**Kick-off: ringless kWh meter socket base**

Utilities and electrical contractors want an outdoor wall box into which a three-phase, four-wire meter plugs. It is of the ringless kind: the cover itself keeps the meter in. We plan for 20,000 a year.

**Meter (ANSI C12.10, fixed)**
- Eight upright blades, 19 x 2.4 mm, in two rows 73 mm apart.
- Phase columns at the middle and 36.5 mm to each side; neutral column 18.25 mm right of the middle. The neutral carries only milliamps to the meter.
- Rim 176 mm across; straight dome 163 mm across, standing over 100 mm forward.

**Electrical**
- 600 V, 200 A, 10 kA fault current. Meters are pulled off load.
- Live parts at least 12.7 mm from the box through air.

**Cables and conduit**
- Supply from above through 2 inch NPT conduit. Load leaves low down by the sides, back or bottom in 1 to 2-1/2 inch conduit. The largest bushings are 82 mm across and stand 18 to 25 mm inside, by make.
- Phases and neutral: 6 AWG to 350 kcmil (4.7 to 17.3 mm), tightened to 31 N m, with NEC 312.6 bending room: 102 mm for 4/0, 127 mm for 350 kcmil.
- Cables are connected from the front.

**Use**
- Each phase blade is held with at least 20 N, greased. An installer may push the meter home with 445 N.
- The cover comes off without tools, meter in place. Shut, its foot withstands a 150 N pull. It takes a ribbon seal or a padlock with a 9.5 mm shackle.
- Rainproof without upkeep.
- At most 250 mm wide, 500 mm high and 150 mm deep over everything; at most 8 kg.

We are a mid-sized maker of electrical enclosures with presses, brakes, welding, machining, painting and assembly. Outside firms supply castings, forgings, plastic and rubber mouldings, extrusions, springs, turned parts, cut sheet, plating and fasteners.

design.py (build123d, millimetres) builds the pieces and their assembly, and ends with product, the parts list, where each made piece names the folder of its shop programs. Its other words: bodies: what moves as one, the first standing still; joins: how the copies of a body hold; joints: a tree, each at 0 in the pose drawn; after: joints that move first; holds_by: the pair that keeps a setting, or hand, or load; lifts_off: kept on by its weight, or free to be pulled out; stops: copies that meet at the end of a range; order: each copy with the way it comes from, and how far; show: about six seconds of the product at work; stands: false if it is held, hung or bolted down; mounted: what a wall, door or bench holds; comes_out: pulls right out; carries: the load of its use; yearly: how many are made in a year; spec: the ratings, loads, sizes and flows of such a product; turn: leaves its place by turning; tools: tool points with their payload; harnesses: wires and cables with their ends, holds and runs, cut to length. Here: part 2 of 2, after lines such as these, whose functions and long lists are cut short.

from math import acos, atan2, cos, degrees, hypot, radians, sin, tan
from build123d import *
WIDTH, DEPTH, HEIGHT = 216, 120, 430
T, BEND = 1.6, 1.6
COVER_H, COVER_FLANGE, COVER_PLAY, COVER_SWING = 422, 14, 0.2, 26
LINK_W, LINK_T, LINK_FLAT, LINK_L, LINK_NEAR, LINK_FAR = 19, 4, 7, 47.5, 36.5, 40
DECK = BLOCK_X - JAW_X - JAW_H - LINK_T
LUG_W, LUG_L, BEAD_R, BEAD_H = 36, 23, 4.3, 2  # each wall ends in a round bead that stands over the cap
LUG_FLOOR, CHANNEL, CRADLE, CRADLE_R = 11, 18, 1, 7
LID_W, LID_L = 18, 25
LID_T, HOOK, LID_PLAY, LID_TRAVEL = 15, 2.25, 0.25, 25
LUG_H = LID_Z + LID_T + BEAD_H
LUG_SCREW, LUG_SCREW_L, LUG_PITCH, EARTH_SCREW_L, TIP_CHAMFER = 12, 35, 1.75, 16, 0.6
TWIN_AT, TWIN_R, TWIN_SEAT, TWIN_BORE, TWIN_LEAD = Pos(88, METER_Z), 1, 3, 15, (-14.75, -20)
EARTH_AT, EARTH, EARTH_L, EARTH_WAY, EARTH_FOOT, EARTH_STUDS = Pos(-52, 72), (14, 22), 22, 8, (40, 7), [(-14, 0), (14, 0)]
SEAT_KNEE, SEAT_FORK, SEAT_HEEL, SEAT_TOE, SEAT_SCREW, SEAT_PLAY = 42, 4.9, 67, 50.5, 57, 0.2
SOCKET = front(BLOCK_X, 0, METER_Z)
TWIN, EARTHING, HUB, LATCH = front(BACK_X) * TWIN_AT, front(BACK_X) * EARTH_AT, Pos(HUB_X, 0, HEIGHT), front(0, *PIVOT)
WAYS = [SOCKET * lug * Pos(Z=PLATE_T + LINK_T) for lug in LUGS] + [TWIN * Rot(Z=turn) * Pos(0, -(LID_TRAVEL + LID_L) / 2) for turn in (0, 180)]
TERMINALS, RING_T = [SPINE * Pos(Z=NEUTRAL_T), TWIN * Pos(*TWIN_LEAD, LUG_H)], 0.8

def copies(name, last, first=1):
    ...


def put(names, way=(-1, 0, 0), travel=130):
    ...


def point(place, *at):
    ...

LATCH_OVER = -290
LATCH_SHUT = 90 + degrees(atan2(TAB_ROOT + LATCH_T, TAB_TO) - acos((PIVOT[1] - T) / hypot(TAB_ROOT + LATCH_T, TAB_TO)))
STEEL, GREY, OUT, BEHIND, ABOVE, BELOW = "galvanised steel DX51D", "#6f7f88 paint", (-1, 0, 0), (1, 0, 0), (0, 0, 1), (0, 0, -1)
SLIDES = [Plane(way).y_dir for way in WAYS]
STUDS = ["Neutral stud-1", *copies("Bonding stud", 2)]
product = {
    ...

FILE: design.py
    "joints": [
        # The cover has no pin: held in the hand, it tilts behind the cap's lip, drops 7.3 and is drawn forward over the meter
        {"name": "cover", "type": "hinge", "on": "box", "moves": "cover", "at": [T, 0, COVER_H], "axis": [0, 1, 0], "range": [0, COVER_SWING],
         "after": {"latch": -30}, "lifts_off": True, "holds_by": "hand"},
        {"name": "latch", "type": "hinge", "on": "cover", "moves": "latch", "at": point(LATCH), "axis": OUT,
         "range": [LATCH_OVER, LATCH_SHUT], "holds_by": ["Wave washer-1", "Latch-1"]},
        # Its screw jacks a cap against the hooks. A phase cap leaves its grooves and is lifted away; a neutral cap runs between stops
        *[{"name": f"cap {n}", "type": "slide", "on": "box", "moves": f"cap {n}", "at": point(way, 0, 0, LUG_H), "axis": SLIDES[n - 1],
           "range": [0, (LUG_L + LID_L) / 2 - 0.5 if n < 7 else LID_TRAVEL], "after": {f"clamp {n}": 720}, "comes_out": n < 7,
           "holds_by": [f"Lug screw-{n}", f"Lug-{n}" if n < 7 else "Neutral lug-1"]} for n, way in enumerate(WAYS, 1)],
        *[{"name": f"clamp {n}", "type": "screw", "on": f"cap {n}", "moves": f"screw {n}", "at": point(way, 0, 0, LUG_H), "axis": OUT,
           "pitch": LUG_PITCH, "range": [0, 360 * (CHANNEL + LID_T) / LUG_PITCH], "comes_out": True} for n, way in enumerate(WAYS, 1)],
        {"name": "earth clamp", "type": "screw", "on": "box", "moves": "earth screw", "at": point(EARTHING, 0, 0, EARTH[1]), "axis": OUT,
         "pitch": 1, "range": [0, 360 * (EARTH[1] - EARTH_FOOT[1])], "comes_out": True},
    ],
    "stops": [*[{"joint": "latch", "at": end, "between": ["Latch-1", "Keeper-1"]} for end in (LATCH_SHUT, LATCH_OVER)],
              {"joint": "cover", "at": COVER_SWING, "between": ["Cover-1", "Cap-1"]},
              *[{"joint": f"cap {n}", "at": 0, "between": [f"Lug cap-{n}", "Neutral lug-1"]} for n in (7, 8)],
              *[{"joint": f"cap {n}", "at": LID_TRAVEL, "between": copies("Lug cap", 8, 7)} for n in (7, 8)]],
    "harnesses": [{
        "name": "Neutral lead", "after": "Block screw-1",
        "ends": {"jaws": {"on": "Neutral jaws-1", "by": "ring M4", "at": point(TERMINALS[0]), "out": [0, -1, 0], "row": OUT},
                 "lug": {"on": "Neutral lug-1", "by": "ring M4", "at": point(TERMINALS[1]), "out": [0, 1, 0], "row": OUT}},
        "runs": [{"via": ["jaws", 60, point(SOCKET, SEAT_TOE + 1, TWIN_LEAD[1] / 2, DECK + LINK_T), "lug"], "dressed": True}],
        "wires": [["N", "jaws.1", "lug.1", "AWG14 white 600 V", 0.1]],
    }],
    "order": [
        {"put": ["Body-1"]}, put(STUDS, BEHIND, 20), put(copies("Wall spacer", 4), BEHIND, 20), put(["Bridge-1"]),
        {"group": "tray", "steps": [{"put": ["Bottom-1"]}, put(["Keeper-1"], BELOW, 10)]},
        {"group": "roof", "steps": [{"put": ["Cap-1"]}, put(copies("Hub nut", 4), BELOW, 20)]},
        put(["@tray"], BELOW, 30), put(["@roof"], ABOVE, 30),
        # the welded box is coated here, with threads and bonding faces masked
        {"group": "neutral", "steps": [{"put": copies("Lug cap", 8, 7)}, put(["Neutral lug-1"], ABOVE)]},  # its ends are staked here
        {"put": ["@neutral"], "path": [[-50, 0, 0], [0, 10, 0], [-DEPTH, 0, 0]]}, put(["Earth lug-1"]),
        put(["Neutral washer-1", *copies("Bonding washer", 2)]), put(["Neutral nut-1", *copies("Bonding nut", 2), "Earth screw-1"]),
        {"group": "socket", "steps": [
            {"put": ["Block-1"]}, put(copies("Link", 6)), put(copies("Jaw", 6)),
            put(copies("Jaw spring", 3), ABOVE), put(copies("Jaw spring", 6, 4), BELOW),
            put(copies("Jaw nut", 3), ABOVE), put(copies("Jaw nut", 6, 4), BELOW),
            put(copies("Blade guide", 3), ABOVE), put(copies("Blade guide", 6, 4), BELOW),
            put(copies("Jaw sleeve", 6), BEHIND), put(copies("Jaw washer", 6), BEHIND), put(copies("Jaw screw", 6), BEHIND),
            put(copies("Lug", 6)), put(copies("Lug washer", 6), BEHIND), put(copies("Lug bolt", 6), BEHIND),
            put(["Terminal nut-1"]), put(["Neutral jaws-1"]), put(copies("Spine screw", 2))]},
        put(["@socket"]), put(copies("Block washer", 4)), put(copies("Block screw", 4)),
        put(copies("Terminal washer", 2)), put(copies("Terminal screw", 2)),
        put(["Phase barrier-1", *copies("Fibre barrier", 2)]),
        *[{"put": [f"Lug cap-{n}"], "path": [way * LID_TRAVEL, [-DEPTH, 0, 0]]} for n, way in enumerate(SLIDES[:6], 1)],
        put(copies("Lug screw", 8)), put(copies("Meter seat", 2)), put(copies("Seat washer", 2)), put(copies("Seat screw", 2)),
        put(["Hub-1"], ABOVE, 20), put(copies("Flush hub screw", 2), ABOVE, 40), put(copies("Hub screw", 2), ABOVE, 40),
        {"group": "front", "steps": [{"put": ["Cover-1"]}, put(["Latch-1"]), put(["Wave washer-1"]), put(["Rivet-1"])]},
        {"put": ["@front"], "turn": {"at": [294, 0, COVER_H], "axis": [0, 1, 0], "angle": 0.93}, "path": [[-3.1, 0, 0], [0, 0, -16], [-60, 0, 0]]},
    ],
    "show": [
        {"move": {"latch": -60}, "seconds": 0.6}, {"move": {"cover": COVER_SWING}, "seconds": 1},
        {"move": {f"clamp {n}": 2880 for n in range(1, 7)}, "seconds": 1}, {"move": {f"clamp {n}": 0 for n in range(1, 7)}, "seconds": 1},
        {"move": {"cover": 0}, "seconds": 1}, {"move": {"latch": LATCH_SHUT}, "seconds": 0.8},
    ],
    # a meter being pushed into the jaws, then home on the seats
    "carries": [{"on": on, "newtons": 445, "way": BEHIND} for on in (copies("Jaw", 6), copies("Meter seat", 2))],
    "stands": False, "mounted": ["Body-1"],
    "spec": {  # a meter socket has no fuse: the utility's is ahead of it, and the main breaker behind it
        "volts": 600, "amps": 200, "hz": 60, "ka": 10, "watts_lost": 25, "cooling": "AN",
        "mates": [["Hub-1", "NPT 2"], ["Jaw-1", "socket meter"], ["Cover-1", "ANSI C12.7 ringless opening"]],
        "loads": [{"joint": "clamp 1", "newton_metres": 31}, {"joint": "clamp 7", "newton_metres": 31}, {"joint": "earth clamp", "newton_metres": 5.6}],
        "swap": {"pull": OUT, "grip": "Cover-1", "release": "latch", "live": False, "tools": False},
    },
}
